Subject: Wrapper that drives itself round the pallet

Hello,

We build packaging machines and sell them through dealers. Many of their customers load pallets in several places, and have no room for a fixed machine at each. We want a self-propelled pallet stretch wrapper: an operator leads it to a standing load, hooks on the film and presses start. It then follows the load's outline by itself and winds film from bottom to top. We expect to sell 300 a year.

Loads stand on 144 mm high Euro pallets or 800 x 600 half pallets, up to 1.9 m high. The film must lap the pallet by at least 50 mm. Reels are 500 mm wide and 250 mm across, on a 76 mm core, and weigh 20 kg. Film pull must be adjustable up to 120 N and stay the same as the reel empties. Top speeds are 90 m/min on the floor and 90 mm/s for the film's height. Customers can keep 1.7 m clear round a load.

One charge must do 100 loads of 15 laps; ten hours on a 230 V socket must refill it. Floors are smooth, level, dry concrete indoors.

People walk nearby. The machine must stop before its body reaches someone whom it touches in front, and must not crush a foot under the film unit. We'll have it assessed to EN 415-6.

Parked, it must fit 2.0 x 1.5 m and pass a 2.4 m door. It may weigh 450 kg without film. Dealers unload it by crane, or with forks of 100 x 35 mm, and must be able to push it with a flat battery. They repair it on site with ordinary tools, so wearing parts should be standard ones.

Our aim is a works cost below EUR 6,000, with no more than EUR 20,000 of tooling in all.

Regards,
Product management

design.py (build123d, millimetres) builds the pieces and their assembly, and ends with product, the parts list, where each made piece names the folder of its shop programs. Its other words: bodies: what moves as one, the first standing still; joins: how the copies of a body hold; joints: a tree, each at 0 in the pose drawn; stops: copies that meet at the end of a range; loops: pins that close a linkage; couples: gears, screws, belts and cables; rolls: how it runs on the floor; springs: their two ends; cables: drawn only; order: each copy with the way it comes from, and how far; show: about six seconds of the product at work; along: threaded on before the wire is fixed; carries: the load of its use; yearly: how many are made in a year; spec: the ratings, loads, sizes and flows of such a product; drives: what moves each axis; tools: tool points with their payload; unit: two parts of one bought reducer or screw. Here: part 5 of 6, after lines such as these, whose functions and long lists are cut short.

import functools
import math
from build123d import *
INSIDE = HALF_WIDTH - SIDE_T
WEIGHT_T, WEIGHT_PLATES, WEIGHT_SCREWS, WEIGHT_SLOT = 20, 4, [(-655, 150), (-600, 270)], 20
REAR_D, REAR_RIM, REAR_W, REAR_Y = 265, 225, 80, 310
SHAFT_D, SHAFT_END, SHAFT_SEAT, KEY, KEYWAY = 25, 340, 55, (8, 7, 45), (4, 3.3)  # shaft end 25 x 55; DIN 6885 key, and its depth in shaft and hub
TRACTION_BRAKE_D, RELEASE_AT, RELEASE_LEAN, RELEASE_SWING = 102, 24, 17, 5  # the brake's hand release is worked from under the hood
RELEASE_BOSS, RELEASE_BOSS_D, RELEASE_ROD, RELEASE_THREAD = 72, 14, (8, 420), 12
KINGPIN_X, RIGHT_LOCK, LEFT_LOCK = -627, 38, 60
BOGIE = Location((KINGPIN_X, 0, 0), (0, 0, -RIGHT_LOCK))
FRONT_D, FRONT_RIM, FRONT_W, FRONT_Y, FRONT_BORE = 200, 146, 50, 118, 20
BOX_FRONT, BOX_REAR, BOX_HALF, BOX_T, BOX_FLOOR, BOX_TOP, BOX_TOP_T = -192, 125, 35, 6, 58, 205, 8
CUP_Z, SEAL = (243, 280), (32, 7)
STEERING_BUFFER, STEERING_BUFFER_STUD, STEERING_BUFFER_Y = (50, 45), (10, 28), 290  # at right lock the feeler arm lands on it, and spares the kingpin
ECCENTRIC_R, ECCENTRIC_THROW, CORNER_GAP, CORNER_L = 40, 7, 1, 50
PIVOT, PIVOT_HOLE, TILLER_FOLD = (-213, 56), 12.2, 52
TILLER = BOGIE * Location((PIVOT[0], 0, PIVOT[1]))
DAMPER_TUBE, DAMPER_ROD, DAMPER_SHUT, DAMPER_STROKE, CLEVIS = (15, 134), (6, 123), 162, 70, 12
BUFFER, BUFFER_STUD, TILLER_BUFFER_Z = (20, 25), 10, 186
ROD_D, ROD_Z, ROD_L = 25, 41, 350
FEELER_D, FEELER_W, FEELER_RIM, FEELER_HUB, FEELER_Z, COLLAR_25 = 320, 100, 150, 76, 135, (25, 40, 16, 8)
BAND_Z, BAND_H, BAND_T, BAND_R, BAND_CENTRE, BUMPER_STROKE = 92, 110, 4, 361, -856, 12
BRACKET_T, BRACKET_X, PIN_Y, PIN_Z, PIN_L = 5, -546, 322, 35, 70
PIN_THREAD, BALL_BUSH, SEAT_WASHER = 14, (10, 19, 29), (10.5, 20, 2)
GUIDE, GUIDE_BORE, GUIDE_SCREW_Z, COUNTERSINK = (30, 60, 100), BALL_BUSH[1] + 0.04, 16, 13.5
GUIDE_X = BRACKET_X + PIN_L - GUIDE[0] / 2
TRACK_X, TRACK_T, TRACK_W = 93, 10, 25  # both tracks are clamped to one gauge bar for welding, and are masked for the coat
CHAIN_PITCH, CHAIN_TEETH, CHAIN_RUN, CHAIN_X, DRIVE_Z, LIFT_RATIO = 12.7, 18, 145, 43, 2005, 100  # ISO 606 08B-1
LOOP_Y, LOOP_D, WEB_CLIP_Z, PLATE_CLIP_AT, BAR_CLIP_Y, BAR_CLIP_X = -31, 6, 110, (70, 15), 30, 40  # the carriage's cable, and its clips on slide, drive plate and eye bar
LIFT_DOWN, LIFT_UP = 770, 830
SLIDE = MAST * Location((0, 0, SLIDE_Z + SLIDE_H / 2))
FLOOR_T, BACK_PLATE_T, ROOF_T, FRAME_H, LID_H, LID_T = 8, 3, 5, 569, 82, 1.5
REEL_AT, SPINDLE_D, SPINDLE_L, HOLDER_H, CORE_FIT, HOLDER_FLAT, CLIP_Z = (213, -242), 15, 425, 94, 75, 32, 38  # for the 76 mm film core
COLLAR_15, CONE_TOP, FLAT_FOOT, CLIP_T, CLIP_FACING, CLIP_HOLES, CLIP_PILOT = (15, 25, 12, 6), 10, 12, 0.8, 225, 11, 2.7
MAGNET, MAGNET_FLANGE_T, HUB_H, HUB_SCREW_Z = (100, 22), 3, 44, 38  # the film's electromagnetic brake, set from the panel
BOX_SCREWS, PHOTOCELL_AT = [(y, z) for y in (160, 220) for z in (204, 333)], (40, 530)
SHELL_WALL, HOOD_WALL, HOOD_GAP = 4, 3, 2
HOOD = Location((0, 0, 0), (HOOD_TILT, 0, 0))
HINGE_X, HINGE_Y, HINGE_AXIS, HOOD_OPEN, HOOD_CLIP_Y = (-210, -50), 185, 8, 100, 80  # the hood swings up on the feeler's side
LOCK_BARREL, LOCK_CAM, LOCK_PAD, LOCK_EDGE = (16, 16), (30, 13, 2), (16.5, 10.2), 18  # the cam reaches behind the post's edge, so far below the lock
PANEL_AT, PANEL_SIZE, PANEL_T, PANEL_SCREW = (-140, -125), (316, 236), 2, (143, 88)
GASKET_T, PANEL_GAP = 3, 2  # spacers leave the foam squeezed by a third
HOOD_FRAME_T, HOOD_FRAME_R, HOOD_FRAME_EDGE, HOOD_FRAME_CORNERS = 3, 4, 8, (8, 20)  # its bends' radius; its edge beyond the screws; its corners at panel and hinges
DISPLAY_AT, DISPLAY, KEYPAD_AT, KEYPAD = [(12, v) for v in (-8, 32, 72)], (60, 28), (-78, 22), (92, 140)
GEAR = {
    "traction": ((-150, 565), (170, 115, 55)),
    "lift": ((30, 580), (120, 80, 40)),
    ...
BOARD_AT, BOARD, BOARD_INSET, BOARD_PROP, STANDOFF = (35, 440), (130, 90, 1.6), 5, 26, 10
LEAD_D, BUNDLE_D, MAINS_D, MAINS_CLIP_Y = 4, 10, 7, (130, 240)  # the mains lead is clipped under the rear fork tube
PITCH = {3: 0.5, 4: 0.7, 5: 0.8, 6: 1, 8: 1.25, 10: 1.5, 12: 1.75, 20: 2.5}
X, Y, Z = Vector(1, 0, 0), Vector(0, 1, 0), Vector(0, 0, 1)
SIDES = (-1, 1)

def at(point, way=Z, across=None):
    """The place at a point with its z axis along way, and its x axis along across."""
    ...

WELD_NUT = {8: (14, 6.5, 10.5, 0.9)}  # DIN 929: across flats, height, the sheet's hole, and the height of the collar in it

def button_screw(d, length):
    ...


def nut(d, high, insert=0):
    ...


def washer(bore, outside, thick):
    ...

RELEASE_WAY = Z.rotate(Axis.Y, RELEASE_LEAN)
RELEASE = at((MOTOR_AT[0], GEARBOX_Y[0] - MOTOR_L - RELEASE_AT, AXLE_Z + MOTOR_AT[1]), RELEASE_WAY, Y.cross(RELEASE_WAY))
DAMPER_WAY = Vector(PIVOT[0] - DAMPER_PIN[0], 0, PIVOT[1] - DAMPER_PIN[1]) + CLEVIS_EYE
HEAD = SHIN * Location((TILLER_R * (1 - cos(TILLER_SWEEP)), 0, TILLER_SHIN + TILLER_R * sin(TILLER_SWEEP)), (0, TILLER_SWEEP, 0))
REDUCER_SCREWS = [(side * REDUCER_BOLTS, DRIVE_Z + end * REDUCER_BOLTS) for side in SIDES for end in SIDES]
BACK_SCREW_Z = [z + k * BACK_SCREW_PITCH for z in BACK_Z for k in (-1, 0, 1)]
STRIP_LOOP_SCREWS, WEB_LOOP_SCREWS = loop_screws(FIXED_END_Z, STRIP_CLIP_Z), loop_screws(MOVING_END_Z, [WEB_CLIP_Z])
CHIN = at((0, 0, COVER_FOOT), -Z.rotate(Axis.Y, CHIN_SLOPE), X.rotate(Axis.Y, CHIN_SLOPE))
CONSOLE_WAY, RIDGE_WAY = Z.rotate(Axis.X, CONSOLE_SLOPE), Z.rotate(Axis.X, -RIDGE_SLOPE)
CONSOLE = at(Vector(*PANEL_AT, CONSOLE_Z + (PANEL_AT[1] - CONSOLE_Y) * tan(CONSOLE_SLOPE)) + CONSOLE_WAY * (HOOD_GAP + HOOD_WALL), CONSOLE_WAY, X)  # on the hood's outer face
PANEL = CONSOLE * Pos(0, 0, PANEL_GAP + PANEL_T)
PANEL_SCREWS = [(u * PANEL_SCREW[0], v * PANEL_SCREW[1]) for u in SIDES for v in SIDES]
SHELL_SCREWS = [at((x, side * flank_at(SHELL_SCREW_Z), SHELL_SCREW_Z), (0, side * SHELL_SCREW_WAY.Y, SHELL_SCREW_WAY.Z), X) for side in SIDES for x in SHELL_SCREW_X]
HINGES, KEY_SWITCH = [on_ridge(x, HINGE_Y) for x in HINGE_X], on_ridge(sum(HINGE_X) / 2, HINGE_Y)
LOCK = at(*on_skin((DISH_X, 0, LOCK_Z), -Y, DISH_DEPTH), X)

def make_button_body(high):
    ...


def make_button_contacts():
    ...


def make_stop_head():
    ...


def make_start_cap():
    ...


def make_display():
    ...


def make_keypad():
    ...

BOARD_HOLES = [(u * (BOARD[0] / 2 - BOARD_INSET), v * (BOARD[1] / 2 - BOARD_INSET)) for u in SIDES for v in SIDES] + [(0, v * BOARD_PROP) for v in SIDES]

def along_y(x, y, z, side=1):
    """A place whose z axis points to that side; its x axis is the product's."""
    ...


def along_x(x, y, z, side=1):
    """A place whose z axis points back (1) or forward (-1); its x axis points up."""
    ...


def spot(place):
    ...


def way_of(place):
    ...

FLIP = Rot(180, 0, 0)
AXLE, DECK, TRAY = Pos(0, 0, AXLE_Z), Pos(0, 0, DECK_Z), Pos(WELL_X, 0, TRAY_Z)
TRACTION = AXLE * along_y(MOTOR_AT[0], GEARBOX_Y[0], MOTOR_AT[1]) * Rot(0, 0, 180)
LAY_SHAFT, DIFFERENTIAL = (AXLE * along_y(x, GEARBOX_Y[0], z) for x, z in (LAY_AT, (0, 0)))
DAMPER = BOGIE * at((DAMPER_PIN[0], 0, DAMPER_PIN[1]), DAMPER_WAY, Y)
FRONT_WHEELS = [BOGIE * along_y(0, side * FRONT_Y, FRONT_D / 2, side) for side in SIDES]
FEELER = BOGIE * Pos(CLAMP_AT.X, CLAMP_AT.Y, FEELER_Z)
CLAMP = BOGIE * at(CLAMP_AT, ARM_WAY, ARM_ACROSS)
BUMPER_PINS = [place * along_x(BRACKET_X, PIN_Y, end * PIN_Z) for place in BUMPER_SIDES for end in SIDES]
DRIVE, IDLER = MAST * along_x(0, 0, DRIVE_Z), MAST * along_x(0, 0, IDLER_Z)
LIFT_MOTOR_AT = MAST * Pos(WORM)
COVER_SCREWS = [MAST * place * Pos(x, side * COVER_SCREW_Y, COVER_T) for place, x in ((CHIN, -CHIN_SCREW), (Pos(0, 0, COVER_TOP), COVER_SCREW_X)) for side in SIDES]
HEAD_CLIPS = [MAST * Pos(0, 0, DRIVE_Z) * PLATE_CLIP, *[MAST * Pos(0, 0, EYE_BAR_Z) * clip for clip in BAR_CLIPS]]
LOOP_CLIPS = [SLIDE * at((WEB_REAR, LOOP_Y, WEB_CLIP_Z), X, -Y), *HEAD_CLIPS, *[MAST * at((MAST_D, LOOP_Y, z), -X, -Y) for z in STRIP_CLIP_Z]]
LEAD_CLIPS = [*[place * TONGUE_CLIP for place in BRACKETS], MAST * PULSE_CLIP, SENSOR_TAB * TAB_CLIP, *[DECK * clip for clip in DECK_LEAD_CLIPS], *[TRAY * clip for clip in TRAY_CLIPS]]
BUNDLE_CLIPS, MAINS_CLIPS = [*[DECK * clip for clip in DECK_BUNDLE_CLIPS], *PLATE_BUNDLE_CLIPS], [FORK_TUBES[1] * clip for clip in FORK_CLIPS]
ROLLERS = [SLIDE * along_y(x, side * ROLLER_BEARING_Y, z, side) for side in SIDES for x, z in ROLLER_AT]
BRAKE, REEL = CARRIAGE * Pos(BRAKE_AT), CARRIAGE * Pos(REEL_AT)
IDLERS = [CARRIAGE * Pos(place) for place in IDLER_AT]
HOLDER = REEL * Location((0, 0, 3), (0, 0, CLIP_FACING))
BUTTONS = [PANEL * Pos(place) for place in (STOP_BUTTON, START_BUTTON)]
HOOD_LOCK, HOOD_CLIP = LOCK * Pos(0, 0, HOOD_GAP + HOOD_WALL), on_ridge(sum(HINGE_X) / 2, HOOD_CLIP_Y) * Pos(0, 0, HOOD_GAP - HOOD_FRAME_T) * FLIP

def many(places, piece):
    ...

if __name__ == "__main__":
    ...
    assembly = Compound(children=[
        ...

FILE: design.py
        *many([PANEL * Pos(place) for place in PANEL_SCREWS], button_screw(5, 20)),  # Panel screw
        *many([CONSOLE * Pos(place) for place in PANEL_SCREWS], washer(5.3, 10, PANEL_GAP)),  # Panel spacer
        *many([CONSOLE * Pos(*place, -HOOD_WALL - HOOD_FRAME_T) * FLIP for place in PANEL_SCREWS], washer(5.3, 15, 1.2)),  # Panel washer
        *many([CONSOLE * Pos(*place, -HOOD_WALL - HOOD_FRAME_T - 1.2) * FLIP for place in PANEL_SCREWS], nut(5, 4.7, 1.5)),  # Panel nut
        BUTTONS[0] * make_button_body(16),  # Stop button-1
        BUTTONS[0] * make_stop_head(),  # Stop button head-1
        BUTTONS[0] * Pos(0, 0, -PANEL_T - 6) * washer(22, 29, 6),  # Stop button nut-1
        BUTTONS[0] * make_button_contacts(),  # Stop button contacts-1
        BUTTONS[1] * make_button_body(10),  # Start button-1
        BUTTONS[1] * make_start_cap(),  # Start button cap-1
        BUTTONS[1] * Pos(0, 0, -PANEL_T - 6) * washer(22, 29, 6),  # Start button nut-1
        BUTTONS[1] * make_button_contacts(),  # Start button contacts-1
        *many([PANEL * Pos(place) for place in DISPLAY_AT], make_display()),  # Display
        PANEL * Pos(KEYPAD_AT) * make_keypad(),  # Keypad-1
    ])


# ================================================================ the product
BLUE, YELLOW, GREY, BLACK = "#17418f paint", "#e9cf1c paint", "#a9abad paint", "black paint"
S235, S355, DC01, TURNING, ACETAL = "mild steel S235", "structural steel S355", "steel DC01", "free-cutting steel 11SMnPb30", "acetal (POM)"


def made(material, finish, *names):
    return {name: {"folder": name.lower().replace(" ", "_"), "material": material, "finish": finish} for name in names}


def standard(size, *names, finish="zinc steel"):
    return {name: {"bought": size, "finish": finish} for name in names}


def bought(what, material, finish, grams, *threads):
    return {"bought": what, "material": material, "finish": finish, "grams": grams, **({"threads": list(threads)} if threads else {})}


def thread(d, start, end, male=False, pitch=None):
    return {"male": male, "d": d, "pitch": pitch or PITCH[d], "from": list(start), "to": list(end)}


def stud(d, z0, z1, pitch=None):
    return thread(d, (0, 0, z0), (0, 0, z1), True, pitch)


def socket(d, z0, z1, pitch=None):
    return thread(d, (0, 0, z0), (0, 0, z1), False, pitch)


def copies(name, count):
    return [f"{name}-{k + 1}" for k in range(count)]


def one(*names, copy=1):
    return [f"{name}-{copy}" for name in names]


def joined(how, first, *others):
    return [[first, other, how] for other in others]


def hinge(name, on, place, moves=None, **more):
    return {"name": name, "type": "hinge", "on": on, "moves": moves or name, "at": spot(place), "axis": way_of(place), **more}


def put(names, way=None, travel=0, **more):
    step = {"put": [names] if isinstance(names, str) else names, **more}
    return {**step, "from": tuple(Vector(way)), "travel": travel} if way else step


def each(name, places, travel):
    """One step a copy, each along the z axis of its place."""
    return [put(f"{name}-{k + 1}", way_of(place), travel) for k, place in enumerate(places)]


def clipped(name, places, *numbers):
    """Those clips, each with its screw."""
    return [put(f"{piece}-{k}", way_of(places[k - 1]), 12) for k in numbers for piece in (name, f"{name} screw")]


def group(name, *steps):
    return {"group": name, "steps": list(steps)}


TRANSAXLE = "transaxle with differential gearbox 25:1, 24 V 500 W motor and 5 N m brake with latching hand release and its switch, 1 NO"
GEARMOTOR = "worm gearbox size 40, 100:1, with 24 V 200 W motor and 1 N m brake"
REAR_WHEEL = f"drive wheel {REAR_D} x {REAR_W}, bore {SHAFT_D} with keyway, 350 kg"
FRONT_WHEEL = f"wheel {FRONT_D} x {FRONT_W}, rubber on aluminium, ball bearings {FRONT_BORE}, 350 kg"
FEELER_WHEEL = f"foam-filled wheel {FEELER_D} x {FEELER_W}, diamond tread, ball bearings {ROD_D}"
IDLER_SPROCKET = f"idler sprocket 08B-1, {CHAIN_TEETH} teeth, with ball bearing"
KINGPIN_BEARING = "tapered roller bearing ISO 355 30205"
BEACON, PHOTO_SWITCH = "flashing LED lamp 24 V 2 W, red, for a 22 mm hole", "diffuse photoelectric sensor M18, 1 m range, 24 V, PNP"
E_STOP, START = "mushroom emergency stop button for a 22.3 hole, 2 NC, 24 V 3 A", "flush push button for a 22.3 hole, 2 NO, 24 V 3 A"
MAIN_SWITCH = "panel key switch for a 22.3 hole, 2 positions, maintained, 2 NO, 24 V 10 A"
LIMIT_SWITCH = "safety limit switch with adjustable roller lever, 30 x 30, 24 V 3 A, 1 NO and 1 positive-opening NC that overlap by 10 degrees"
TILLER_DAMPER = f"oil damper {DAMPER_TUBE[0]}, stroke {DAMPER_STROKE}, 8 N s/mm in compression and free in extension, with eye and clevis"
MAGNET_BRAKE = "electromagnetic single-face brake 24 V 12 W, 0 to 7.5 N m by its current, for slipping duty, bore 20"
HOOD_HINGE, CAM_LOCK = f"torque strap hinge 6 N m, with a stop at {HOOD_OPEN} degrees, for M5", "cam lock 16 x 16, cam 30, quarter turn, 2 keys, keyed alike"

PIECES = {
    **made(S235, GREY, "Deck", "Fork tube", "Left side plate", "Right side plate", "Battery tray", "Shell rail", "Mast plate", "Gusset", "Axle hanger", "Spring anchor",
           "Buffer block", "Sensor tab", "Counterweight"),
    **made(S235, GREY, "Left bogie cheek", "Right bogie cheek", "Bogie top", "Bogie floor", "Bogie front", "Spring hanger", "Arm flange", "Arm root", "Arm elbow", "Arm riser",
           "Arm tip", "Rod clamp"),
    **made(S235, GREY, "Tiller", "Tiller foot", "Tiller hub", "Tiller lug", "Tiller head", "Head floor", "Head cap", "Grip"),
    **made(S355, GREY, "Kingpin", "Front axle"),
    **made(S235, "zinc steel", "Axle cap", "Battery strap", "Spring post", "Clamp bar", "Bumper bracket", "Tensioner", "Electrical plate", "Release rod", "Hinge bar"),
    **made(S355, "zinc steel", "Steering lever"),
    **made(S235, "zinc steel", "Slide cheek", "Slide web", "Slide blade", "Slide rib", "Slide face", "Chain comb", "Chain keeper", "Brake drum", "Upper stub", "Lower stub"),
    **made(TURNING, "zinc steel", "Kingpin housing", "Kingpin spacer", "Steering stop", "Upper housing", "Lower housing"),
    **made(S235, BLUE, "Mast", "Track", "Nut bar", "Cap bar", "Sensor bar", "Drive plate", "Eye bar", "Mast cap", "Foot cap", "Cover lug", "Lock post"),
    **made(DC01, BLUE, "Head cover", "Cover top", "Cover chin"),
    **made("aluminium 5052-H32", BLUE, "Back cover", "Back strip"),
    **made(S235, YELLOW, "Back plate", "Roof plate", "Corner post", "Panel post", "Lid lug"),
    **made(S355, YELLOW, "Floor plate"),
    **made("alloy steel 42CrMo4", YELLOW, "Reel spindle"),  # bought as hardened and tempered bar
    **made("aluminium 5052-H32", YELLOW, "Vent panel", "Carriage lid"),
    **made("steel C45", "blackened steel", "Feeler rod"),
    **made("steel C45", "steel", "Idler spindle"),
    **made("aluminium 6063-T6", "aluminium", "Idler tube", "Distance tube"),
    **made("aluminium 5052-H32", "#3f78c8 paint", "Panel"),
    **made("aluminium 6061-T6", "aluminium", "Drum end"),
    "Bumper guide": {"folder": "bumper_guide", "material": "aluminium 6061-T6", "finish": "aluminium",
                     "threads": [thread(12, *[(end * GUIDE[0] / 2, PIN_Y - INSIDE, 0) for end in SIDES], pitch=1)]},
    **made(ACETAL, "black plastic", "Guide roller", "Idler cap", "Reel holder", "Reel cone"),
    **made("PC", "black plastic", "Bumper band"),
    **made("ABS", "#17418f plastic", "Shell"),
    **made("ABS", "#e9cf1c plastic", "Hood"),
    **made("foam", "black rubber", "Panel gasket"),
    **made("stainless spring steel 301", "stainless steel", "Core clip"),
    **made("spring steel", "zinc steel", "Steering spring", "Tiller spring", "Bumper spring"),
    **made("spring steel", "blackened steel", "Reel spring"),
    **made("FR4", "green", "Logic board"),
    **made("aluminium 5052-H32", "aluminium", "Hood frame"),
    # Screws in steel that have no lock nut or wedge washer are fitted with thread-locking compound; it is not listed as a join
    # It cracks ABS and polycarbonate, so the screws that pass through shell, bumper band or a plastic housing have a nylon patch instead
    **standard("ISO4762 M10x30", "Axle screw"),  # tightened evenly to 20 N m
    **standard("ISO4762 M10x25", "Mast bolt"),
    **standard("ISO4762 M8x90", "Counterweight screw"),
    **standard("ISO4762 M8x30", "Stop screw"),
    **standard("ISO4762 M8x20", "Housing screw"),
    **standard("ISO4762 M8x25", "Arm screw"),
    **standard("ISO4762 M6x30", "Comb screw"),
    **standard("ISO4762 M6x20", "Reducer screw"),
    **standard("ISO4762 M6x10", "Carriage bolt", "Strap screw", "Charger screw", "Plate screw", "Lock post screw"),
    **standard("ISO4762 M4x35", "Side switch screw"),
    **standard("ISO4762 M4x25", "Sensor screw"),
    **standard("ISO4762 M4x8", "Gear screw"),
    **standard("ISO7380 M8x25", "Reel screw"),
    **standard("ISO7380 M8x16", "Front wheel screw"),
    **standard("ISO7380 M5x25", "Film brake screw"),
    **standard("ISO7380 M6x20", "Cone screw"),
    **standard("ISO7380 M6x16", "Spindle screw", "Stub screw"),
    **standard("ISO7380 M6x14", "Pin screw"),
    **standard("ISO7380 M6x12", "Cap screw"),
    **standard("ISO7380 M5x20", "Drum housing screw", "Panel screw", "Hood screw"),
    **standard("ISO7380 M5x16", "Band screw", "Earth screw"),
    **standard("ISO7380 M5x12", "Hinge screw"),
    **standard("ISO7380 M5x10", "Shell screw"),
    **standard("ISO7380 M5x10", "Cover screw", finish="blackened steel"),
    **standard("ISO7380 M5x8", "Vent screw", "Lid screw", "Back cover screw"),
    **standard("ISO7380 M4x12", "Box screw", "Cover clip screw"),
    **standard("ISO7380 M4x8", "Web clip screw", "Head clip screw", "Lead clip screw", "Bundle clip screw"),
    **standard("ISO7380 M4x6", "Mains clip screw"),  # they end short of the fork pocket
    **standard("ISO7380 M3x6", "Board screw"),
    **standard("ISO10642 M6x20", "Guide screw"),
    **standard("ISO10642 M3x8", "Inlet screw"),
    **standard("ISO4017 M10x25", "Rear wheel bolt"),

    **standard("ISO4017 M12x65", "Tension bolt"),
    **standard("ISO4017 M12x45", "Idler bolt"),
    **standard("ISO4026 M10x30", "Rod screw", finish="blackened steel"),
    **standard("ISO4026 M8x8", "Feeler collar screw", finish="blackened steel"),
    **standard("ISO4026 M6x10", "Sprocket screw", "Hub screw", finish="blackened steel"),
    **standard("ISO4026 M6x6", "Reel collar screw", finish="blackened steel"),
    **standard("TAPPING 3.5x13", "Clip screw"),
    **standard("ISO7040 M20", "Kingpin nut"),
    **standard("ISO7040 M10", "Tiller pin nut"),
    **standard("ISO7040 M8", "Roller nut"),
    **standard("ISO7040 M6", "Buffer nut", "Damper nut"),
    **standard("ISO7040 M5", "Panel nut", "Earth nut", "Hood nut", "Clevis nut"),
    **standard("ISO10511 M4", "Cover clip nut"),
    **standard("ISO7089 M10", "Spring seat"),
    **standard("ISO4032 M12", "Cap nut", "Tension nut"),
    **standard("ISO7089 M20", "Kingpin washer"),
    **standard("ISO7089 M8", "Roller washer"),
    **standard("BEARING 6000", "Roller inner ring", "Roller outer ring", finish="steel"),
    **standard("BEARING 6001", "Idler inner ring", "Idler outer ring", finish="steel"),
    **standard("BEARING 6004", "Drum inner ring", "Drum outer ring", finish="steel"),
    "Transaxle": bought(TRANSAXLE, "steel", "aluminium", 8500),
    "Differential": bought(TRANSAXLE, "steel", "steel", 3100),
    "Lay shaft": bought(TRANSAXLE, "steel", "steel", 900),
    "Left half shaft": bought(TRANSAXLE, "steel", "steel", 1850, socket(10, SHAFT_END, SHAFT_END - 26)),
    "Right half shaft": bought(TRANSAXLE, "steel", "steel", 850, socket(10, SHAFT_END, SHAFT_END - 26)),
    "Traction motor": bought(TRANSAXLE, "steel", BLACK, 4600),
    "Traction rotor": bought(TRANSAXLE, "steel", "copper", 2900),
    "Traction brake": bought(TRANSAXLE, "steel", "zinc steel", 1600),
    "Release yoke": bought(TRANSAXLE, "steel", "zinc steel", 95, socket(8, RELEASE_BOSS, RELEASE_BOSS - RELEASE_THREAD - 2)),
    "Release switch": bought(TRANSAXLE, "PBT", "black plastic", 20),
    "Release knob": bought("ball knob 25, M8, DIN 319", "bakelite", "red plastic", 10, socket(8, 0, RELEASE_THREAD + 2)),
    "Wheel key": bought("parallel key DIN 6885 A 8 x 7 x 45", "steel", "steel", 19),
    "Rear wheel": bought(REAR_WHEEL, "cast iron", "#8e9094 paint", 5600),
    "Rear tyre": bought(REAR_WHEEL, "rubber", "#3a3b3e rubber", 1400),
    "Rear wheel washer": bought("shaft end washer 10.5 x 40 x 5", "steel", "zinc steel", 46),
    "Wedge washer": bought("pair of wedge-locking washers M10, DIN 25201", "steel", "zinc steel", 2),
    "Kingpin cup": bought(KINGPIN_BEARING, "bearing steel 100Cr6", "steel", 50),
    "Kingpin cone": bought(KINGPIN_BEARING, "bearing steel 100Cr6", "steel", 100),
    "Kingpin seal": bought("rotary shaft seal 32 x 52 x 7, type A, NBR", "rubber", "black rubber", 14),
    "Front wheel bearing": bought(FRONT_WHEEL, "steel", "blackened steel", 250),
    "Front wheel": bought(FRONT_WHEEL, "aluminium", "aluminium", 950),
    "Front tyre": bought(FRONT_WHEEL, "rubber", "black rubber", 800),
    "Front wheel washer": bought("large washer ISO 7093 M8", "steel", "zinc steel", 6),
    "Tiller buffer": bought("rubber buffer 20 x 25, M6 stud", "rubber", "black rubber", 14, stud(6, 0, -BUFFER_STUD)),
    "Lift buffer": bought("rubber buffer 20 x 25, M6 stud", "rubber", "black rubber", 14, stud(6, 0, -BUFFER_STUD)),
    "Steering buffer": bought("polyurethane buffer 50 x 45, M10 stud, 150 J", "rubber", "#c8b070 rubber", 110, stud(10, 0, -STEERING_BUFFER_STUD[1])),
    "Corner sensor": bought("analogue inductive distance sensor M12, 0 to 6 mm, 0 to 10 V out, 24 V", "brass", "nickel", 30, stud(12, 0, -CORNER_L, 1)),
    "Corner nut": bought("panel nut M12 x 1", "brass", "nickel", 4, socket(12, 0, 4, 1)),
    "Damper tube": bought(TILLER_DAMPER, "steel", BLACK, 160),
    "Damper rod": bought(TILLER_DAMPER, "steel", "chrome", 45),
    "Damper pin": bought("socket shoulder screw ISO 7379, 8 x 70, M6", "steel", "blackened steel", 35, stud(6, -2 * BOX_HALF, -2 * BOX_HALF - 11)),
    "Clevis pin": bought("socket shoulder screw ISO 7379, 6 x 12, M5", "steel", "blackened steel", 7, stud(5, -CLEVIS, -CLEVIS - 9.5)),
    "Arm nut": bought("hexagon weld nut DIN 929 M8", "steel", "steel", 6, socket(8, -WELD_NUT[8][3], WELD_NUT[8][1])),
    "Arm cap": bought("tube end cap, over tube 40 x 40", "rubber", "black plastic", 5),
    "Tiller pin": bought("shoulder screw 12 x 70, M10, ISO 7379, 12.9", "steel", "blackened steel", 85, stud(10, -2 * BOX_HALF, -2 * BOX_HALF - 16)),
    "Tiller bush": bought("flanged plain bush 12 x 14 x 12, polymer", "PA6", "grey plastic", 1),
    "Travel rocker": bought("rocker switch 37 x 21, (on)-off-(on), 24 V 10 A, snap-in", "PA6", "black plastic", 22),
    "Feeler collar": bought("shaft collar DIN 705 A 25", "steel", "blackened steel", 92, thread(8, (ROD_D / 2, 0, COLLAR_25[2] / 2), (COLLAR_25[1] / 2, 0, COLLAR_25[2] / 2))),
    "Feeler bearing": bought(FEELER_WHEEL, "steel", "steel", 260),
    "Feeler rim": bought(FEELER_WHEEL, "PP", "black plastic", 420),
    "Feeler tyre": bought(FEELER_WHEEL, "rubber", "black rubber", 2300),
    "Bumper pin": bought("hardened shaft 10 h6 x 70, tapped M6 at both ends", "steel", "steel", 37, socket(6, 0, PIN_THREAD), socket(6, PIN_L, PIN_L - PIN_THREAD)),
    "Pin washer": bought("mudguard washer 6.4 x 25 x 2", "steel", "zinc steel", 7),
    "Ball bush": bought("linear ball bush 10 x 19 x 29, standard, 372 N", "bearing steel 100Cr6", "steel", 30),
    "Bumper switch": bought("inductive safety switch M12, 8 mm range, 24 V, 1 NC", "brass", "nickel", 35, stud(12, 0, -58, 1)),
    "Switch nut": bought("panel nut M12 x 1", "brass", "nickel", 4, socket(12, 0, 4, 1)),
    "Side switch": bought(LIMIT_SWITCH, "PBT", "black plastic", 60),
    "Side switch lever": bought(LIMIT_SWITCH, "steel", "blackened steel", 22),
    "Lifting eye": bought("high-strength eye bolt M12, grade 8, rated 1600 kg in line and 400 kg across", "steel", "zinc steel", 170, stud(12, 0, -20.5)),
    "Lamp base": bought(BEACON, "ABS", "black plastic", 45, stud(22, 0, -18, 1.5)),
    "Lamp lens": bought(BEACON, "PC", "#c01818 plastic", 35),
    "Lamp nut": bought("panel nut M22 x 1.5", "PA6", "black plastic", 2, socket(22, 0, 6, 1.5)),
    "Lift reducer": bought(GEARMOTOR, "aluminium", "aluminium", 1700, *[thread(6, (0, y, z - DRIVE_Z), (-14, y, z - DRIVE_Z)) for y, z in REDUCER_SCREWS]),
    "Lift shaft": bought(GEARMOTOR, "steel", "steel", 780),
    "Lift motor": bought(GEARMOTOR, "steel", BLACK, 2000),
    "Lift rotor": bought(GEARMOTOR, "steel", "copper", 1200),
    "Lift brake": bought(GEARMOTOR, "steel", "zinc steel", 700),
    "Sprocket key": bought("parallel key DIN 6885 A 6 x 6 x 20", "steel", "steel", 5),
    "Drive sprocket": bought(f"sprocket 08B-1, {CHAIN_TEETH} teeth, bore 20, keyway 6", "steel C45", "steel", 430, thread(6, (12.8, 0, -15), (24, 0, -15))),
    "Chain": bought(f"roller chain 08B-1, simplex, {2 * CHAIN_RUN + CHAIN_TEETH} pitches, maintenance-free", "steel", "grey steel", 2750),
    "Idler race": bought(IDLER_SPROCKET, "steel", "steel", 55),
    "Idler sprocket": bought(IDLER_SPROCKET, "steel C45", "steel", 220),
    "Lift sensor": bought("inductive sensor 26 x 40 x 28, flush, 10 mm range, 24 V, PNP", "PBT", "black plastic", 55),
    "Pulse sensor": bought("inductive sensor M8, 2 mm range, 24 V, PNP", "brass", "nickel", 15, stud(8, 0, -45, 1)),
    "Pulse nut": bought("panel nut M8 x 1", "brass", "nickel", 3, socket(8, 0, 4, 1)),
    **{name: bought(f"nylon P-clip {d} mm, 10 wide, M4, black", "PA6", "black plastic", grams)
       for name, d, grams in (("Lead clip", LEAD_D, 0.6), ("Loop clip", LOOP_D, 0.7), ("Mains clip", MAINS_D, 0.8), ("Bundle clip", BUNDLE_D, 0.9))},
    "Energy chain end": bought("end bracket, sold with the energy chain 15 x 23, radius 32, 960 long", "PA6", "black plastic", 4),
    "Cable tie": bought("cable tie 3.6 x 100, black", "PA6", "black plastic", 0.4),
    "Trunking": bought("self-adhesive cable trunking 35 x 35, with lid", "PVC", "grey plastic", 365),
    "Sensor trunking": bought("self-adhesive cable trunking 15 x 15, with lid", "PVC", "grey plastic", 21),
    "Cable holder": bought("self-adhesive cable clip for 4 mm", "PA6", "black plastic", 2),
    "Hood clip": bought("self-adhesive cable clip for 12 mm", "PA6", "black plastic", 3),
    "Roller screw": bought("socket shoulder screw ISO 7379, 10 x 20, M8", "steel", "blackened steel", 27, stud(8, -20, -33)),
    "Roller spacer": bought("spacer sleeve 10.2 x 15 x 5", "steel", "zinc steel", 4),
    "Roller shims": bought("pack of shim rings DIN 988 10 x 16 x 0.5, four as drawn", "steel", "steel", 2),
    "Comb spacer": bought("spacer sleeve 6.4 x 12 x 18", "steel", "zinc steel", 11),
    "Idler spacer": bought("spacer sleeve 12.2 x 16 x 5", "steel", "zinc steel", 3),
    "Drum sleeve": bought("polyurethane roller sleeve 89 x 100", "rubber", "black rubber", 1050),
    "Film brake magnet": bought(MAGNET_BRAKE, "steel", "zinc steel", 950),
    "Film brake armature": bought(MAGNET_BRAKE, "steel", "blackened steel", 470, thread(6, (10, 0, HUB_SCREW_Z), (18, 0, HUB_SCREW_Z))),
    "Stub washer": bought("mudguard washer 6.4 x 25 x 2", "steel", "zinc steel", 7),
    "Reel washer": bought("thrust washer 15.5 x 40 x 3, nylon", "PA6", "black plastic", 4),
    "Cone washer": bought("large washer ISO 7093 M6", "steel", "zinc steel", 3),
    "Reel collar": bought("shaft collar DIN 705 A 15", "steel", "blackened steel", 28, thread(6, (SPINDLE_D / 2, 0, COLLAR_15[2] / 2), (COLLAR_15[1] / 2, 0, COLLAR_15[2] / 2))),
    "Junction box": bought("junction box 72 x 145 x 45, IP65, with terminals", "ABS", "grey plastic", 190, *[thread(4, (0, y, z), (10, y, z)) for y, z in BOX_SCREWS]),
    "Photocell": bought(PHOTO_SWITCH, "PBT", "black plastic", 30, stud(18, 0, -50, 1)),
    "Photocell nut": bought("panel nut M18 x 1", "brass", "nickel", 7, socket(18, 0, 4, 1)),
    "Switch mat": bought("pressure-sensitive safety cushion on its own stiff back, 10 thick, 6 of travel, cut to outline, self-adhesive, 24 V", "foam", "#e9cf1c rubber", 1000),
    "Battery": bought("gel battery 12 V 110 Ah, M8 terminals", "ABS", "dark grey plastic", 33000),
    "Battery pad": bought("self-adhesive rubber pad 150 x 36 x 5", "rubber", "black rubber", 30),
    "Charger": bought("battery charger 24 V 15 A, 430 W, 92% efficient, for 85 to 265 V, earthed case, with drive-inhibit contact", "aluminium", "aluminium", 1700),
    "Mains inlet": bought("IEC appliance inlet C14, 10 A, with 6.3 A fuse, screwed, for a cord with type F plug", "PA6", "black plastic", 18),
    "Inlet boot": bought("insulating boot for a fused IEC inlet", "rubber", "black rubber", 12),
    "Inlet cap": bought("dust cap for an IEC C14 inlet", "rubber", "black rubber", 3),
    "Earth terminal": bought("bare crimp ring terminal M5, 1.5-2.5 mm2", "copper", "tin", 1),
    "Traction controller": bought("DC motor controller 24 V 70 A, with brake output, inhibit inputs, and its own speed and current limits for reverse", "aluminium", "aluminium", 900),
    "Lift controller": bought("DC motor controller 24 V 30 A, with its own fuse, brake output and inhibit inputs", "aluminium", "aluminium", 350),
    "Safety relay": bought("configurable safety relay 24 V, 8 inputs for contacts and a mat, monitored reset, 4 NO safety contacts 6 A, 4 signal outputs", "PA6", "yellow plastic", 220),
    "Beeper": bought("beeper 24 V 20 mA, 90 dB", "ABS", "black plastic", 45),
    "Contactor": bought("contactor 24 V 100 A", "PA6", "black plastic", 380),
    "Lift contactor": bought("contactor 24 V 40 A", "PA6", "black plastic", 110),
    "Main fuse": bought("fuse 80 A in its holder", "PA6", "black plastic", 110),
    "Disconnect plug": bought("mated pair of battery connectors 120 A, 2 poles", "PC", "red plastic", 110),
    "Terminal block": bought("terminal block 6 poles 100 A, with 20 A charger fuse and 5 A control fuse", "PA6", "grey plastic", 260),
    "Standoff": bought("hexagon standoff M3 x 10, male and female", "brass", "nickel", 2, stud(3, 0, -6), socket(3, STANDOFF, STANDOFF - 7)),
    "Motor grommet": bought("cable grommet for a 36 hole in 8 mm", "rubber", "black rubber", 7),
    "Deck grommet": bought("cable grommet for a 16 hole in 8 mm", "rubber", "black rubber", 1.8),
    "Mast grommet": bought("cable grommet for a 36 hole in 3 mm", "rubber", "black rubber", 4.5),
    "Carriage grommet": bought("cable grommet for a 10 hole in 3 mm", "rubber", "black rubber", 0.6),
    "Tiller grommet": bought("cable grommet for a 10 hole in 2 mm", "rubber", "black rubber", 0.6),
    "Hinge leaf": bought(HOOD_HINGE, "steel", BLACK, 75),
    "Hinge strap": bought(HOOD_HINGE, "steel", BLACK, 120),
    "Hood washer": bought("large washer DIN 9021 M5", "steel", "zinc steel", 1.5),
    "Hood lock": bought(CAM_LOCK, "zinc", "chrome", 13, stud(16, 0, -LOCK_BARREL[1], 1)),
    "Hood lock plug": bought(CAM_LOCK, "zinc", "zinc steel", 17),
    "Lock nut": bought("serrated panel nut M16 x 1", "steel", "zinc steel", 2.2, socket(16, 0, 2.5, 1)),
    "Lock pad": bought("self-adhesive rubber bumper 16.5 x 10.2", "rubber", "black rubber", 2),
    "Key switch": bought(MAIN_SWITCH, "PA6", "black plastic", 12, stud(22, -0.5, -13, 1.5)),
    "Key switch key": bought(MAIN_SWITCH, "zinc", "chrome", 10),
    "Key switch nut": bought(MAIN_SWITCH, "PA6", "grey plastic", 4, socket(22, 0, 6, 1.5)),
    "Key switch contacts": bought(MAIN_SWITCH, "PA6", "grey plastic", 28),
    "Stop button": bought(E_STOP, "PA6", "black plastic", 14, stud(22, -0.5, -13, 1.5)),
    "Stop button head": bought(E_STOP, "PA6", "red plastic", 14),
    "Stop button nut": bought(E_STOP, "PA6", "grey plastic", 4, socket(22, 0, 6, 1.5)),
    "Stop button contacts": bought(E_STOP, "PA6", "grey plastic", 28),
    "Start button": bought(START, "PA6", "black plastic", 12, stud(22, -0.5, -13, 1.5)),
    "Start button cap": bought(START, "PA6", "green plastic", 3),
    "Start button nut": bought(START, "PA6", "grey plastic", 4, socket(22, 0, 6, 1.5)),
    "Start button contacts": bought(START, "PA6", "grey plastic", 18),
    "Panel spacer": bought("spacer ring 5.3 x 10 x 2", "aluminium", "aluminium", 0.3),
    "Panel washer": bought("large washer DIN 9021 M5", "steel", "zinc steel", 1.5),
    "Display": bought("LED display module, 3 digits, with chained shift registers for digits and keys, 5 V SPI in and out, snap-in, sealed front", "ABS", "black plastic", 25),
    "Keypad": bought("self-adhesive membrane keypad, 3 x 5 keys", "PET", "#2f62b0 plastic", 20),
}

HANDS = ("left", "right")
HALF_SHAFTS = one("Left half shaft", "Right half shaft")
BODIES = {
    "frame": [],
    **{f"{hand} wheel": [HALF_SHAFTS[k], *one("Wheel key", "Rear wheel", "Rear tyre", "Rear wheel washer", "Wedge washer", "Rear wheel bolt", copy=k + 1)] for k, hand in enumerate(HANDS)},
    "differential": one("Differential"),
    "lay shaft": one("Lay shaft"),
    "traction rotor": one("Traction rotor"),
    "brake release": one("Release yoke", "Release rod", "Release knob"),
    "bogie": [*one("Kingpin", "Kingpin spacer", "Steering lever", "Spring post", "Kingpin washer", "Kingpin nut", "Left bogie cheek", "Right bogie cheek", "Bogie top", "Bogie floor",
                   "Bogie front", "Front axle"),
              *one("Tiller buffer", "Spring hanger", "Tiller spring", "Tiller pin", "Tiller pin nut", "Arm flange", "Arm root", "Arm elbow", "Arm riser", "Arm tip",
                   "Rod clamp", "Rod screw", "Arm cap", "Damper pin", "Damper nut"),
              *copies("Kingpin cone", 2), *copies("Front wheel bearing", 2), *copies("Front wheel washer", 2), *copies("Front wheel screw", 2), *copies("Arm screw", 4),
              *copies("Arm nut", 4)],
    **{f"{hand} front wheel": one("Front wheel", "Front tyre", copy=k + 1) for k, hand in enumerate(HANDS)},
    "tiller": [*one("Tiller", "Tiller foot", "Tiller hub", "Tiller lug", "Head floor", "Tiller head", "Head cap", "Travel rocker", "Tiller grommet"), *copies("Tiller bush", 2), *copies("Grip", 2)],
    "damper tube": one("Damper tube"),
    "damper rod": one("Damper rod", "Clevis pin", "Clevis nut"),
    "feeler rod": [*one("Feeler rod", "Feeler bearing"), *copies("Feeler collar", 2), *copies("Feeler collar screw", 2)],
    "feeler wheel": one("Feeler rim", "Feeler tyre"),
    "bumper": ["Bumper band-1", *copies("Clamp bar", 2), *copies("Band screw", 4), *copies("Bumper bracket", 2), *copies("Bumper pin", 4), *copies("Pin screw", 8),
               *copies("Pin washer", 4), *copies("Side switch", 2), *copies("Side switch lever", 2), *copies("Side switch screw", 4), *copies("Lead clip", 2), *copies("Lead clip screw", 2)],
    "lift rotor": one("Lift rotor"),
    "drive sprocket": one("Lift shaft", "Sprocket key", "Drive sprocket", "Sprocket screw"),
    "idler sprocket": one("Idler sprocket"),
    "carriage": [*one("Slide web", "Chain comb", "Chain keeper", "Back plate", "Floor plate", "Roof plate", "Corner post", "Panel post", "Vent panel", "Carriage lid", "Lower housing",
                      "Upper housing", "Junction box", "Photocell", "Photocell nut", "Switch mat", "Carriage grommet", "Cable tie", "Film brake magnet"), "Loop clip-1", "Energy chain end-2",
                 *one("Slide blade", "Slide face", "Reel spindle", "Reel screw", "Reel spring", "Reel collar", "Reel collar screw", "Reel cone", "Cone washer", "Cone screw"),
                 *[copy for name in ("Slide cheek", "Slide rib", "Lid lug", "Lid screw", "Idler spindle", "Distance tube", "Drum outer ring", "Reel washer") for copy in copies(name, 2)],
                 *[copy for name in ("Comb spacer", "Comb screw", "Carriage bolt", "Idler inner ring", "Idler spacer", "Spindle screw", "Box screw") for copy in copies(name, 4)],
                 *[copy for name in ("Roller inner ring", "Roller spacer", "Roller shims", "Roller screw", "Roller washer", "Roller nut") for copy in copies(name, len(ROLLERS))],
                 *[copy for name in ("Vent screw", "Web clip screw", "Drum housing screw", "Film brake screw") for copy in copies(name, 3)]],
    **{f"guide roller {k}": one("Guide roller", "Roller outer ring", copy=k) for k in range(1, len(ROLLERS) + 1)},
    **{f"idler {k}": [f"Idler tube-{k}", *[copy for end in (2 * k - 1, 2 * k) for copy in one("Idler cap", "Idler outer ring", copy=end)]] for k in (1, 2)},
    "brake roller": [*one("Brake drum", "Upper stub", "Lower stub", "Drum sleeve", "Film brake armature", "Hub screw", "Stub washer", "Stub screw"), *copies("Drum end", 2),
                     *copies("Drum inner ring", 2)],
    "reel": [*one("Reel holder", "Core clip"), *copies("Clip screw", 2)],
    "hood": [*one("Hood", "Hood frame", "Hood clip", "Hood lock", "Lock nut", "Panel gasket", "Panel", "Keypad"), *copies("Hinge strap", 2), *copies("Display", 3),
             *[copy for name in ("Hood screw", "Hood washer", "Hood nut", "Panel screw", "Panel spacer", "Panel washer", "Panel nut") for copy in copies(name, 4)],
             *[copy for button, top in (("Stop button", "head"), ("Start button", "cap")) for copy in one(button, f"{button} {top}", f"{button} nut", f"{button} contacts")]],
    "hood latch": one("Hood lock plug"),
}

JOINS = [
    *joined("weld", "Deck-1", *copies("Fork tube", 2), *copies("Shell rail", 2), *copies("Gusset", 2), *copies("Axle hanger", 2), "Mast plate-1", "Spring anchor-1", "Sensor tab-1"),
    *joined("weld", "Mast plate-1", *copies("Gusset", 2)),
    *joined("weld", "Battery tray-1", *copies("Fork tube", 2), "Left side plate-1", "Right side plate-1", "Buffer block-1"),
    *joined("weld", "Left side plate-1", *copies("Fork tube", 2)),
    *joined("weld", "Right side plate-1", *copies("Fork tube", 2)),
    *joined("press", "Kingpin housing-1", *copies("Kingpin cup", 2), "Kingpin seal-1"),
    *[join for cheek in one("Left bogie cheek", "Right bogie cheek") for join in joined("weld", cheek, *one("Bogie top", "Bogie floor", "Bogie front", "Front axle"))],
    *joined("weld", "Bogie top-1", "Kingpin-1", "Spring hanger-1"),
    *joined("weld", "Steering lever-1", "Spring post-1"),
    *joined("weld", "Right bogie cheek-1", *copies("Arm nut", 4)),
    *joined("weld", "Tiller-1", *one("Tiller foot", "Tiller hub", "Tiller lug", "Head floor"), *copies("Grip", 2)),
    *joined("weld", "Tiller head-1", *one("Head floor", "Head cap"), *copies("Grip", 2)),
    *joined("press", "Tiller hub-1", *copies("Tiller bush", 2)),
    *joined("snap", "Travel rocker-1", "Head cap-1"),
    *joined("weld", "Arm root-1", "Arm flange-1", "Arm elbow-1"),
    *joined("weld", "Arm riser-1", "Arm elbow-1", "Arm tip-1"),
    *joined("weld", "Rod clamp-1", "Arm tip-1"),
    *joined("press", "Rod clamp-1", "Arm cap-1"),
    *[[f"Ball bush-{k + 1}", f"Bumper guide-{k // 2 + 1}", "glue"] for k in range(len(BUMPER_PINS))],  # retaining compound
    *joined("glue", "Fork tube-1", *copies("Cable holder", 2)),
    *[[*one("Battery strap", "Battery pad", copy=k), "glue"] for k in (1, 2)],
    *joined("press", "Mains inlet-1", "Inlet boot-1", "Inlet cap-1"),
    *joined("glue", "Lock post-1", "Lock pad-1"),
    *joined("glue", "Shell-1", "Hinge bar-1"),
    *joined("glue", "Hood frame-1", "Hood-1", "Hood clip-1"),
    *joined("weld", "Mast-1", *one("Eye bar", "Mast cap", "Drive plate"), *copies("Track", 2), *copies("Nut bar", 2), *copies("Cap bar", 2), *copies("Sensor bar", 2), *copies("Cover lug", 4)),
    *joined("glue", "Mast-1", "Trunking-1", "Sensor trunking-1"),
    *joined("weld", "Head cover-1", "Cover top-1", "Cover chin-1"),
    *joined("weld", "Slide web-1", *copies("Slide cheek", 2), "Slide blade-1"),
    *joined("weld", "Slide blade-1", *copies("Slide rib", 2), "Slide face-1"),
    *joined("weld", "Slide cheek-2", *copies("Slide rib", 2)),
    *joined("tie", "Cable tie-1", "Slide blade-1"),
    *[[*one("Guide roller", "Roller outer ring", copy=k + 1), "press"] for k in range(len(ROLLERS))],
    *[join for plate in one("Floor plate", "Roof plate") for join in joined("weld", plate, *one("Back plate", "Corner post", "Panel post"))],
    *joined("weld", "Back plate-1", "Panel post-1"),
    *joined("weld", "Roof plate-1", *copies("Lid lug", 2)),
    *[join for k in range(4) for join in joined("press", f"Idler cap-{k + 1}", f"Idler tube-{k // 2 + 1}", f"Idler outer ring-{k + 1}")],
    *joined("press", "Drum end-1", "Lower stub-1"),
    *joined("press", "Drum end-2", "Upper stub-1"),
    *joined("glue", "Brake drum-1", "Drum sleeve-1", *copies("Drum end", 2)),
    *joined("press", "Lower housing-1", "Drum outer ring-1"),
    *joined("press", "Upper housing-1", "Drum outer ring-2"),
    *joined("glue", "Switch mat-1", "Floor plate-1"),
    *joined("glue", "Keypad-1", "Panel-1"),
    *joined("snap", "Panel-1", *copies("Display", 3)),
]

JOINTS = [
    hinge("traction", "frame", AXLE * along_y(0, 0, 0, -1), "left wheel"),
    hinge("right wheel", "frame", AXLE * along_y(0, 0, 0, -1)),
    *[hinge(name, "frame", place * FLIP) for name, place in (("differential", DIFFERENTIAL), ("lay shaft", LAY_SHAFT), ("traction rotor", TRACTION))],
    hinge("brake release", "frame", RELEASE * at((0, 0, 0), -X), range=[0, RELEASE_SWING], holds_by=["Release yoke-1", "Traction brake-1"]),
    # Wrapping uses the first 40 degrees, with the tiller upright. It clears the shell's rim to 87, and must be drawn down only for the last 11
    hinge("steering", "frame", BOGIE * Pos(0, 0, CUP_Z[0]), "bogie", range=[0, RIGHT_LOCK + LEFT_LOCK], after={"tiller": 15}),
    *[hinge(f"{hand} front wheel", "bogie", place) for hand, place in zip(HANDS, FRONT_WHEELS)],
    hinge("tiller", "bogie", TILLER * along_y(0, 0, 0, -1), range=[0, TILLER_FOLD]),
    hinge("damper swing", "bogie", DAMPER * at((0, 0, 0), X), "damper tube", range=[-7, 2]),
    {**hinge("damper stroke", "damper tube", DAMPER, "damper rod"), "type": "slide", "range": [DAMPER_SHUT - DAMPER_WAY.length, DAMPER_SHUT + DAMPER_STROKE - DAMPER_WAY.length]},
    # The rod has no lower stop, and comes out only with the robot lifted; its collars set the wheel 40 lower still, to follow a pallet
    {**hinge("feeler height", "bogie", CLAMP * along_y(0, 0, 0), "feeler rod"), "type": "slide", "range": [-30, 49], "holds_by": ["Rod screw-1", "Feeler rod-1"], "comes_out": True},
    hinge("feeler wheel", "feeler rod", FEELER),
    {**hinge("bumper", "frame", along_x(GUIDE_X, 0, BAND_Z)), "type": "slide", "range": [0, BUMPER_STROKE]},
    {**hinge("lift", "frame", SLIDE * Pos(TRACK_X, 0), "carriage"), "type": "slide", "range": [-LIFT_DOWN, LIFT_UP]},
    hinge("drive sprocket", "frame", DRIVE),
    hinge("idler sprocket", "frame", IDLER),
    hinge("lift rotor", "frame", LIFT_MOTOR_AT),
    *[hinge(f"guide roller {k + 1}", "carriage", place) for k, place in enumerate(ROLLERS)],
    *[hinge(f"idler {k + 1}", "carriage", place) for k, place in enumerate(IDLERS)],
    hinge("brake roller", "carriage", BRAKE),
    hinge("reel", "carriage", REEL),
    hinge("hood", "frame", HINGES[0] * at((0, 0, HINGE_AXIS), -X), range=[0, HOOD_OPEN], after={"hood latch": 90, "tiller": 30}, holds_by=["Hinge strap-1", "Hinge leaf-1"]),
    hinge("hood latch", "hood", HOOD_LOCK, range=[0, 90], holds_by=["Hood lock plug-1", "Hood lock-1"]),
]

BOGIE_BACK, BOGIE_RIGHT = (way.rotate(Axis.Z, -RIGHT_LOCK) for way in (X, Y))
HEAD_WAY, HOOD_WAY = Vector(way_of(TILLER * HEAD)), Vector(way_of(HOOD))
ORDER = [
    put("Deck-1"),
    put(copies("Fork tube", 2), -Z, 20),
    put("Battery tray-1", -Z, 20),
    put("Left side plate-1", -Y, 20), put("Right side plate-1", Y, 20),
    put(copies("Axle hanger", 2), -Z, 20),
    put("Mast plate-1", X, 20),
    put([*copies("Gusset", 2), *copies("Shell rail", 2), "Spring anchor-1", "Sensor tab-1"], Z, 300),
    put("Buffer block-1", -BOGIE_BACK, 30), put("Steering buffer-1", -BOGIE_BACK, 35),
    put(["Motor grommet-1", *copies("Deck grommet", 3)], Z, 300), put(copies("Cable holder", 2), -Z, 20),
    *clipped("Lead clip", LEAD_CLIPS, *range(4, 11)), *clipped("Bundle clip", BUNDLE_CLIPS, 1, 2, 3, 4), *clipped("Mains clip", MAINS_CLIPS, 1, 2),
    put("Earth screw-1", Y, 20), put("Earth terminal-1", -Y, 20), put("Earth nut-1", -Y, 20),
    put("Mains inlet-1", Y, 30), put(copies("Inlet screw", 2), Y, 15), put("Inlet boot-1", -Y, 20), put("Inlet cap-1", Y, 15),
    group("slide",
          put("Slide web-1"), put("Slide cheek-1", -Y, 20), put("Slide cheek-2", Y, 20), put("Slide blade-1", X, 20), put(copies("Slide rib", 2), X, 90), put("Slide face-1", X, 20),
          put(copies("Comb spacer", 4), -X, 20), put(one("Chain comb", "Chain keeper"), -X, 10), put(copies("Comb screw", 4), X, 130),
          put(["Loop clip-1", "Energy chain end-2"], X, 15), put(copies("Web clip screw", 3), X, 15), put("Cable tie-1", in_place="tied"),
          *[step for k, place in enumerate(ROLLERS, 1) for step in (
              put(f"Roller shims-{k}", way_of(place), 20), put(f"Roller spacer-{k}", way_of(place), 20),
              group(f"guide roller {k}", put(f"Guide roller-{k}"), put(one("Roller inner ring", "Roller outer ring", copy=k), way_of(place * FLIP), 20)),
              put(f"@guide roller {k}", way_of(place), 30), put(f"Roller screw-{k}", way_of(place), 45), *[put(f"Roller {name}-{k}", way_of(place * FLIP), 20) for name in ("washer", "nut")])]),
    group("foot cap", put("Foot cap-1"), put(copies("Lift buffer", 2), Z, 15), put(copies("Buffer nut", 2), -Z, 15)),
    group("back strip",
          put("Back strip-1"), put(["Energy chain end-1", *copies("Loop clip", len(LOOP_CLIPS))[4:]], -X, 20), put(copies("Cover clip screw", len(STRIP_LOOP_SCREWS)), X, 15),
          put(copies("Cover clip nut", len(STRIP_LOOP_SCREWS)), -X, 20)),
    group("head cover", put("Head cover-1"), put("Cover top-1", Z, 20), put("Cover chin-1", way_of(CHIN), 20)),
    group("mast",
          put("Mast-1"), put(copies("Nut bar", 2), -Z, 520), put(copies("Track", 2), Z, 2060), put("Drive plate-1", Z, 190), put("Eye bar-1", Z, 30),
          put(copies("Cap bar", 2), -Z, 25), put(copies("Sensor bar", 2), X, 160), put(copies("Cover lug", 4), -X, 20), put("Mast cap-1", Z, 25),
          *[put(f"Lift buffer-{k}", path=[[0, 0, -12], [0, -side * 20, 0], [80, 0, 0]]) for k, side in enumerate(SIDES, 3)], put(copies("Buffer nut", 4)[2:], Z, 15),
          put(copies("Mast grommet", 2), -X, 10), put("Trunking-1", path=[[8, 0, 0], [0, -30, 0], [160, 0, 0]]), put("Sensor trunking-1", X, 160),
          *[put(name, path=[tuple(Vector(way_of(place)) * 25), [0, -10, 0], [150, 0, 0]]) for k, place in enumerate(HEAD_CLIPS, 1) for name in (f"Loop clip-{k + 1}", f"Head clip screw-{k}")],
          *clipped("Lead clip", LEAD_CLIPS, 3),
          put(one("Lamp base", "Lamp lens"), -X, 25), put("Lamp nut-1", X, 160),
          put(copies("Lift sensor", 2), X, 160), put(copies("Sensor screw", 4), X, 160),
          put("Pulse nut-2", X, 130), put("Pulse sensor-1", path=[[0, 0, -40], [130, 0, 0]]), put("Pulse nut-1", path=[[0, 0, -25], [130, 0, 0]]),
          put(one("Lift reducer", "Lift shaft", "Lift motor", "Lift rotor", "Lift brake"), -X, 60), put(copies("Reducer screw", 4), X, 170),
          put("@slide", -Z, 1250),
          put("Sprocket key-1", Z, 15), put("Drive sprocket-1", X, 140), put("Sprocket screw-1", Z, 110), put("Lifting eye-1", Z, 25),
          put("Tensioner-1", X, 160), put(one("Idler race", "Idler sprocket"), X, 130), put("Idler bolt-1", X, 150),
          put("Chain-1", in_place="wound"),
          put("@back strip", -Z, 2080), put(copies("Back cover screw", len(BACK_SCREW_Z)), X, 15),
          put("@foot cap", -Z, 30), put(copies("Cap screw", 2), Y, 15), put(copies("Cap screw", 4)[2:], -Y, 15),
          *[put(name, path=[[60, 0, 0], [0, 30, 30], [110, 0, 0]]) for name in one("Cap nut", "Tension nut")], put("Tension bolt-1", -Z, 70)),
    put("@mast", X, 30), put([f"Mast bolt-{k}" for k in (1, 4)], path=[[-30, 0, 0], [0, 0, -200]]),
    put([f"Mast bolt-{k}" for k in (2, 3, 5, 6)], path=[[-30, 0, 0], [0, 0, 40], [-750, 0, 0]]),
    put("Back cover-2", path=[[0, 0, 500], [30, 0, 0]]), put("Back cover-3", X, 30), put(copies("Back cover screw", 18)[12:], X, 15),
    put([*one("Transaxle", "Differential", "Lay shaft", "Traction motor", "Traction rotor", "Traction brake", "Release yoke", "Release switch"), *HALF_SHAFTS], -Z, 200),
    put(copies("Axle cap", 2), -Z, 20), put(copies("Axle screw", 4), -Z, 35),
    put("Release rod-1", path=[tuple(RELEASE_WAY * 100), [-700, 0, 0]]), put("Release knob-1", RELEASE_WAY, 20),
    put(copies("Wheel key", 2), X, 15),
    *[step for k, side in enumerate(SIDES, 1) for step in (
        put(one("Rear wheel", "Rear tyre", copy=k), Y * side, 110), put(f"Rear wheel washer-{k}", Y * side, 20), put(f"Wedge washer-{k}", Y * side, 20),
        put(f"Rear wheel bolt-{k}", Y * side, 35))],
    group("kingpin bearings",
          put("Kingpin housing-1"), put(one("Kingpin cup", "Kingpin cone"), -Z, 30), put("Kingpin seal-1", -Z, 15), put(one("Kingpin cup", "Kingpin cone", copy=2), Z, 25)),
    put("@kingpin bearings", Z, 80), put(copies("Housing screw", 4), Z, 25),
    put("Steering stop-1", Z, 20), put("Stop screw-1", Z, 45),
    put("Corner sensor-1", -Y, 45), put("Corner nut-1", Y, 20), put("Corner nut-2", -Y, 30),
    group("feeler arm",
          put("Arm flange-1"), put("Arm root-1", BOGIE_RIGHT, 20), *[put(f"{name}-1", way_of(CLAMP), 20) for name in ("Arm elbow", "Arm riser", "Arm tip", "Rod clamp")]),
    group("bogie",
          put("Bogie floor-1"), put(one("Left bogie cheek", "Right bogie cheek"), Z, 50), put(copies("Arm nut", 4), -BOGIE_RIGHT, 15), put("Bogie front-1", -BOGIE_BACK, 20),
          put("Bogie top-1", Z, 20), put("Kingpin-1", Z, 20), put("Front axle-1", BOGIE_RIGHT, 190),
          put("Spring hanger-1", BOGIE_BACK, 60), put("Tiller buffer-1", -BOGIE_BACK, 15), put("Tiller spring-1", -BOGIE_BACK, 320),
          put(one("Damper tube", "Damper rod"), path=[[0, 0, 16], tuple(BOGIE_BACK * 340)]), put("Damper pin-1", -BOGIE_RIGHT, 90), put("Damper nut-1", BOGIE_RIGHT, 15)),
    put("@bogie", -Z, 360), put("@feeler arm", path=[tuple(BOGIE_RIGHT * 3), tuple(BOGIE_BACK * -200)]), put(copies("Arm screw", 4), path=[tuple(BOGIE_RIGHT * 28), [0, 0, -180]]),
    *[step for k, place in enumerate(FRONT_WHEELS, 1) for step in (
        put(one("Front wheel bearing", "Front wheel", "Front tyre", copy=k), path=[tuple(Vector(way_of(place)) * (FRONT_W + 1)), [0, 0, -200]]),
        *[put(f"Front wheel {name}-{k}", path=[tuple(Vector(way_of(place)) * 20), [0, 0, -120]]) for name in ("washer", "screw")])],
    group("steering lever", put("Steering lever-1"), put("Spring post-1", Z, 25)),
    put("Kingpin spacer-1", Z, 70), put("@steering lever", Z, 55), put("Kingpin washer-1", Z, 35), put("Kingpin nut-1", Z, 35), put("Steering spring-1", Z, 50),
    *[put([f"Counterweight-{k + 1}", f"Counterweight-{k + 1 + WEIGHT_PLATES}"], path=[[0, 0, 2], [-250, 0, 0]]) for k in range(WEIGHT_PLATES)], put(copies("Counterweight screw", 4), Z, 95),
    group("feeler",
          put("Feeler rod-1"), put("Feeler collar-1", -Z, 60), put(one("Feeler bearing", "Feeler rim", "Feeler tyre"), Z, 320), put("Feeler collar-2", Z, 230),
          put(copies("Feeler collar screw", 2), BOGIE_BACK, 15)),
    put("@feeler", -Z, 170), put("Rod screw-1", way_of(CLAMP), 35), put("Arm cap-1", way_of(CLAMP), 15),
    *[step for k, side in enumerate(SIDES, 1) for step in (
        group(f"bumper end {k}",
              put(f"Bumper guide-{k}"), put(copies("Ball bush", 2 * k)[-2:], X, 35), put(f"Bumper switch-{k}", X, 60), put(f"Switch nut-{k}", -X, 35),
              put(copies("Bumper pin", 2 * k)[-2:], X, 75), put(copies("Pin washer", 2 * k)[-2:], X, 10), put(copies("Pin screw", 4 * k)[-3::2], X, 20),
              put(copies("Spring seat", 2 * k)[-2:], -X, 45), put(copies("Bumper spring", 2 * k)[-2:], -X, 45), put(f"Bumper bracket-{k}", -X, 20),
              put(copies("Pin screw", 4 * k)[-4::2], -X, 20), put(one("Side switch", "Side switch lever", copy=k), -X, 40), put(copies("Side switch screw", 2 * k)[-2:], Y * -side, 40),
              *clipped("Lead clip", LEAD_CLIPS, k)),
        put(f"@bumper end {k}", -Z, 130), put(copies("Guide screw", 2 * k)[-2:], Y * side, 25))],
    put("Bumper band-1", -Z, 130),
    *[step for k, side in enumerate(SIDES, 1) for step in (put(f"Clamp bar-{k}", Y * side, 15), put(copies("Band screw", 2 * k)[-2:], Y * side, 20))],
    put(copies("Battery", 2), Z, 300), put(copies("Battery pad", 2), Z, 30), put(copies("Battery strap", 2), Z, 80), put(copies("Strap screw", 4), Z, 15),
    put("Charger-1", Z, 20), put(copies("Charger screw", 2), Z, 15),

    group("electrics",
          put("Electrical plate-1"),
          put(one("Traction controller", "Lift controller", "Safety relay", "Beeper", "Contactor", "Lift contactor", "Main fuse", "Disconnect plug", "Terminal block"), -X, 15),
          put(copies("Gear screw", 2 * len(GEAR)), -X, 15), *clipped("Bundle clip", BUNDLE_CLIPS, 5, 6),
          put(copies("Standoff", len(BOARD_HOLES)), -X, 10), put("Logic board-1", -X, 10), put(copies("Board screw", len(BOARD_HOLES)), -X, 10)),
    put("@electrics", Z, 30), put(copies("Plate screw", 3), Z, 15),
    group("lock post", put("Lock post-1"), put("Lock pad-1", way_of(LOCK), 10)),
    put("@lock post", Z, 20), put(copies("Lock post screw", 2), Z, 15),
    group("carriage frame",
          put("Floor plate-1"), put(one("Back plate", "Corner post"), Z, 20), put("Panel post-1", Z, 20), put("Roof plate-1", Z, 50), put(copies("Lid lug", 2), Z, 20),
          put("Junction box-1", X, 20), put(copies("Box screw", 4), -X, 15), put("Photocell-1", Y, 55), put("Photocell nut-1", -Y, 55), put("Carriage grommet-1", -X, 10)),
    put("@carriage frame", X, 30), put(copies("Carriage bolt", 4), X, 20),
    *[group(f"{name} end", put(f"Drum end-{k}"), put(f"{name.capitalize()} stub-1", way, 20)) for name, k, way in (("lower", 1, -Z), ("upper", 2, Z))],
    group("brake roller", put("Brake drum-1"), put("@lower end", -Z, 35), put("@upper end", Z, 20), put("Drum sleeve-1", Z, 540)),
    *[group(name, put(f"{name.capitalize()}-1"), put(one("Drum inner ring", "Drum outer ring", copy=k), Z, 20)) for k, name in enumerate(("lower housing", "upper housing"), 1)],
    put("@lower housing", path=[[0, 0, 10], [200, 0, 0]]), put(copies("Drum housing screw", 3), Z, 30),
    put("@brake roller", Z, 620), put("@upper housing", Z, 90),
    put(one("Film brake magnet", "Film brake armature"), Z, 50), put(copies("Film brake screw", 3), Z, 50), put("Stub washer-1", Z, 10), put("Stub screw-1", Z, 20), put("Hub screw-1", X, 15),
    *[step for k, way in ((1, Y), (2, X)) for step in (
        group(f"idler {k}",
              put(f"Idler tube-{k}"), put(f"Distance tube-{k}", Z, FRAME_H),
              *[step for end, out in ((2 * k - 1, -Z), (2 * k, Z)) for step in (put(f"Idler cap-{end}", out, 25), put(one("Idler inner ring", "Idler outer ring", copy=end), out, 15))],
              put(f"Idler spindle-{k}", Z, FRAME_H), put(f"Idler spacer-{2 * k - 1}", -Z, 10), put(f"Idler spacer-{2 * k}", Z, 10)),
        put(f"@idler {k}", way, 110), put(f"Spindle screw-{2 * k - 1}", -Z, 20), put(f"Spindle screw-{2 * k}", Z, 20))],
    put("Switch mat-1", -Z, 25),
    put("Vent panel-1", -Y, 60), put(copies("Vent screw", 3), -Y, 15),
    put("Carriage lid-1", Z, 90), put("Lid screw-1", -Y, 15), put("Lid screw-2", Y, 15),
    group("reel holder", put("Reel holder-1"), put("Core clip-1", way_of(HOLDER * along_x(0, 0, 0)), 10), put(copies("Clip screw", 2), way_of(HOLDER * along_x(0, 0, 0)), 20)),
    put("Reel spindle-1", Z, 10), put("Reel screw-1", -Z, 30),
    *[put(name, Z, SPINDLE_L + 5) for name in ("Reel washer-1", "@reel holder", "Reel washer-2", "Reel spring-1", "Reel collar-1")],
    put("Reel collar screw-1", X, 10), put("Reel cone-1", Z, 25), put("Cone washer-1", Z, 10), put("Cone screw-1", Z, 25),
    put("Back cover-1", X, 30), put(copies("Back cover screw", 12)[9:], X, 15),
    put("@head cover", -X, 100), *each("Cover screw", COVER_SCREWS, 15),
    group("shell",
          put("Shell-1"), put("Hinge bar-1", -RIDGE_WAY, 10),
          put(one("Key switch", "Key switch key"), RIDGE_WAY, 20), put("Key switch nut-1", -RIDGE_WAY, 15), put("Key switch contacts-1", -RIDGE_WAY, 10)),
    put("@shell", path=[[0, 0, 500], [-900, 0, 0]]), *each("Shell screw", SHELL_SCREWS, 15),
    group("panel",
          put("Panel-1"), put("Keypad-1", CONSOLE_WAY, 10), put(copies("Display", 3), CONSOLE_WAY, 25),
          *[step for button, top in (("Stop button", "head"), ("Start button", "cap")) for step in (
              put(one(button, f"{button} {top}"), CONSOLE_WAY, 20), put(f"{button} nut-1", -CONSOLE_WAY, 15), put(f"{button} contacts-1", -CONSOLE_WAY, 10))]),
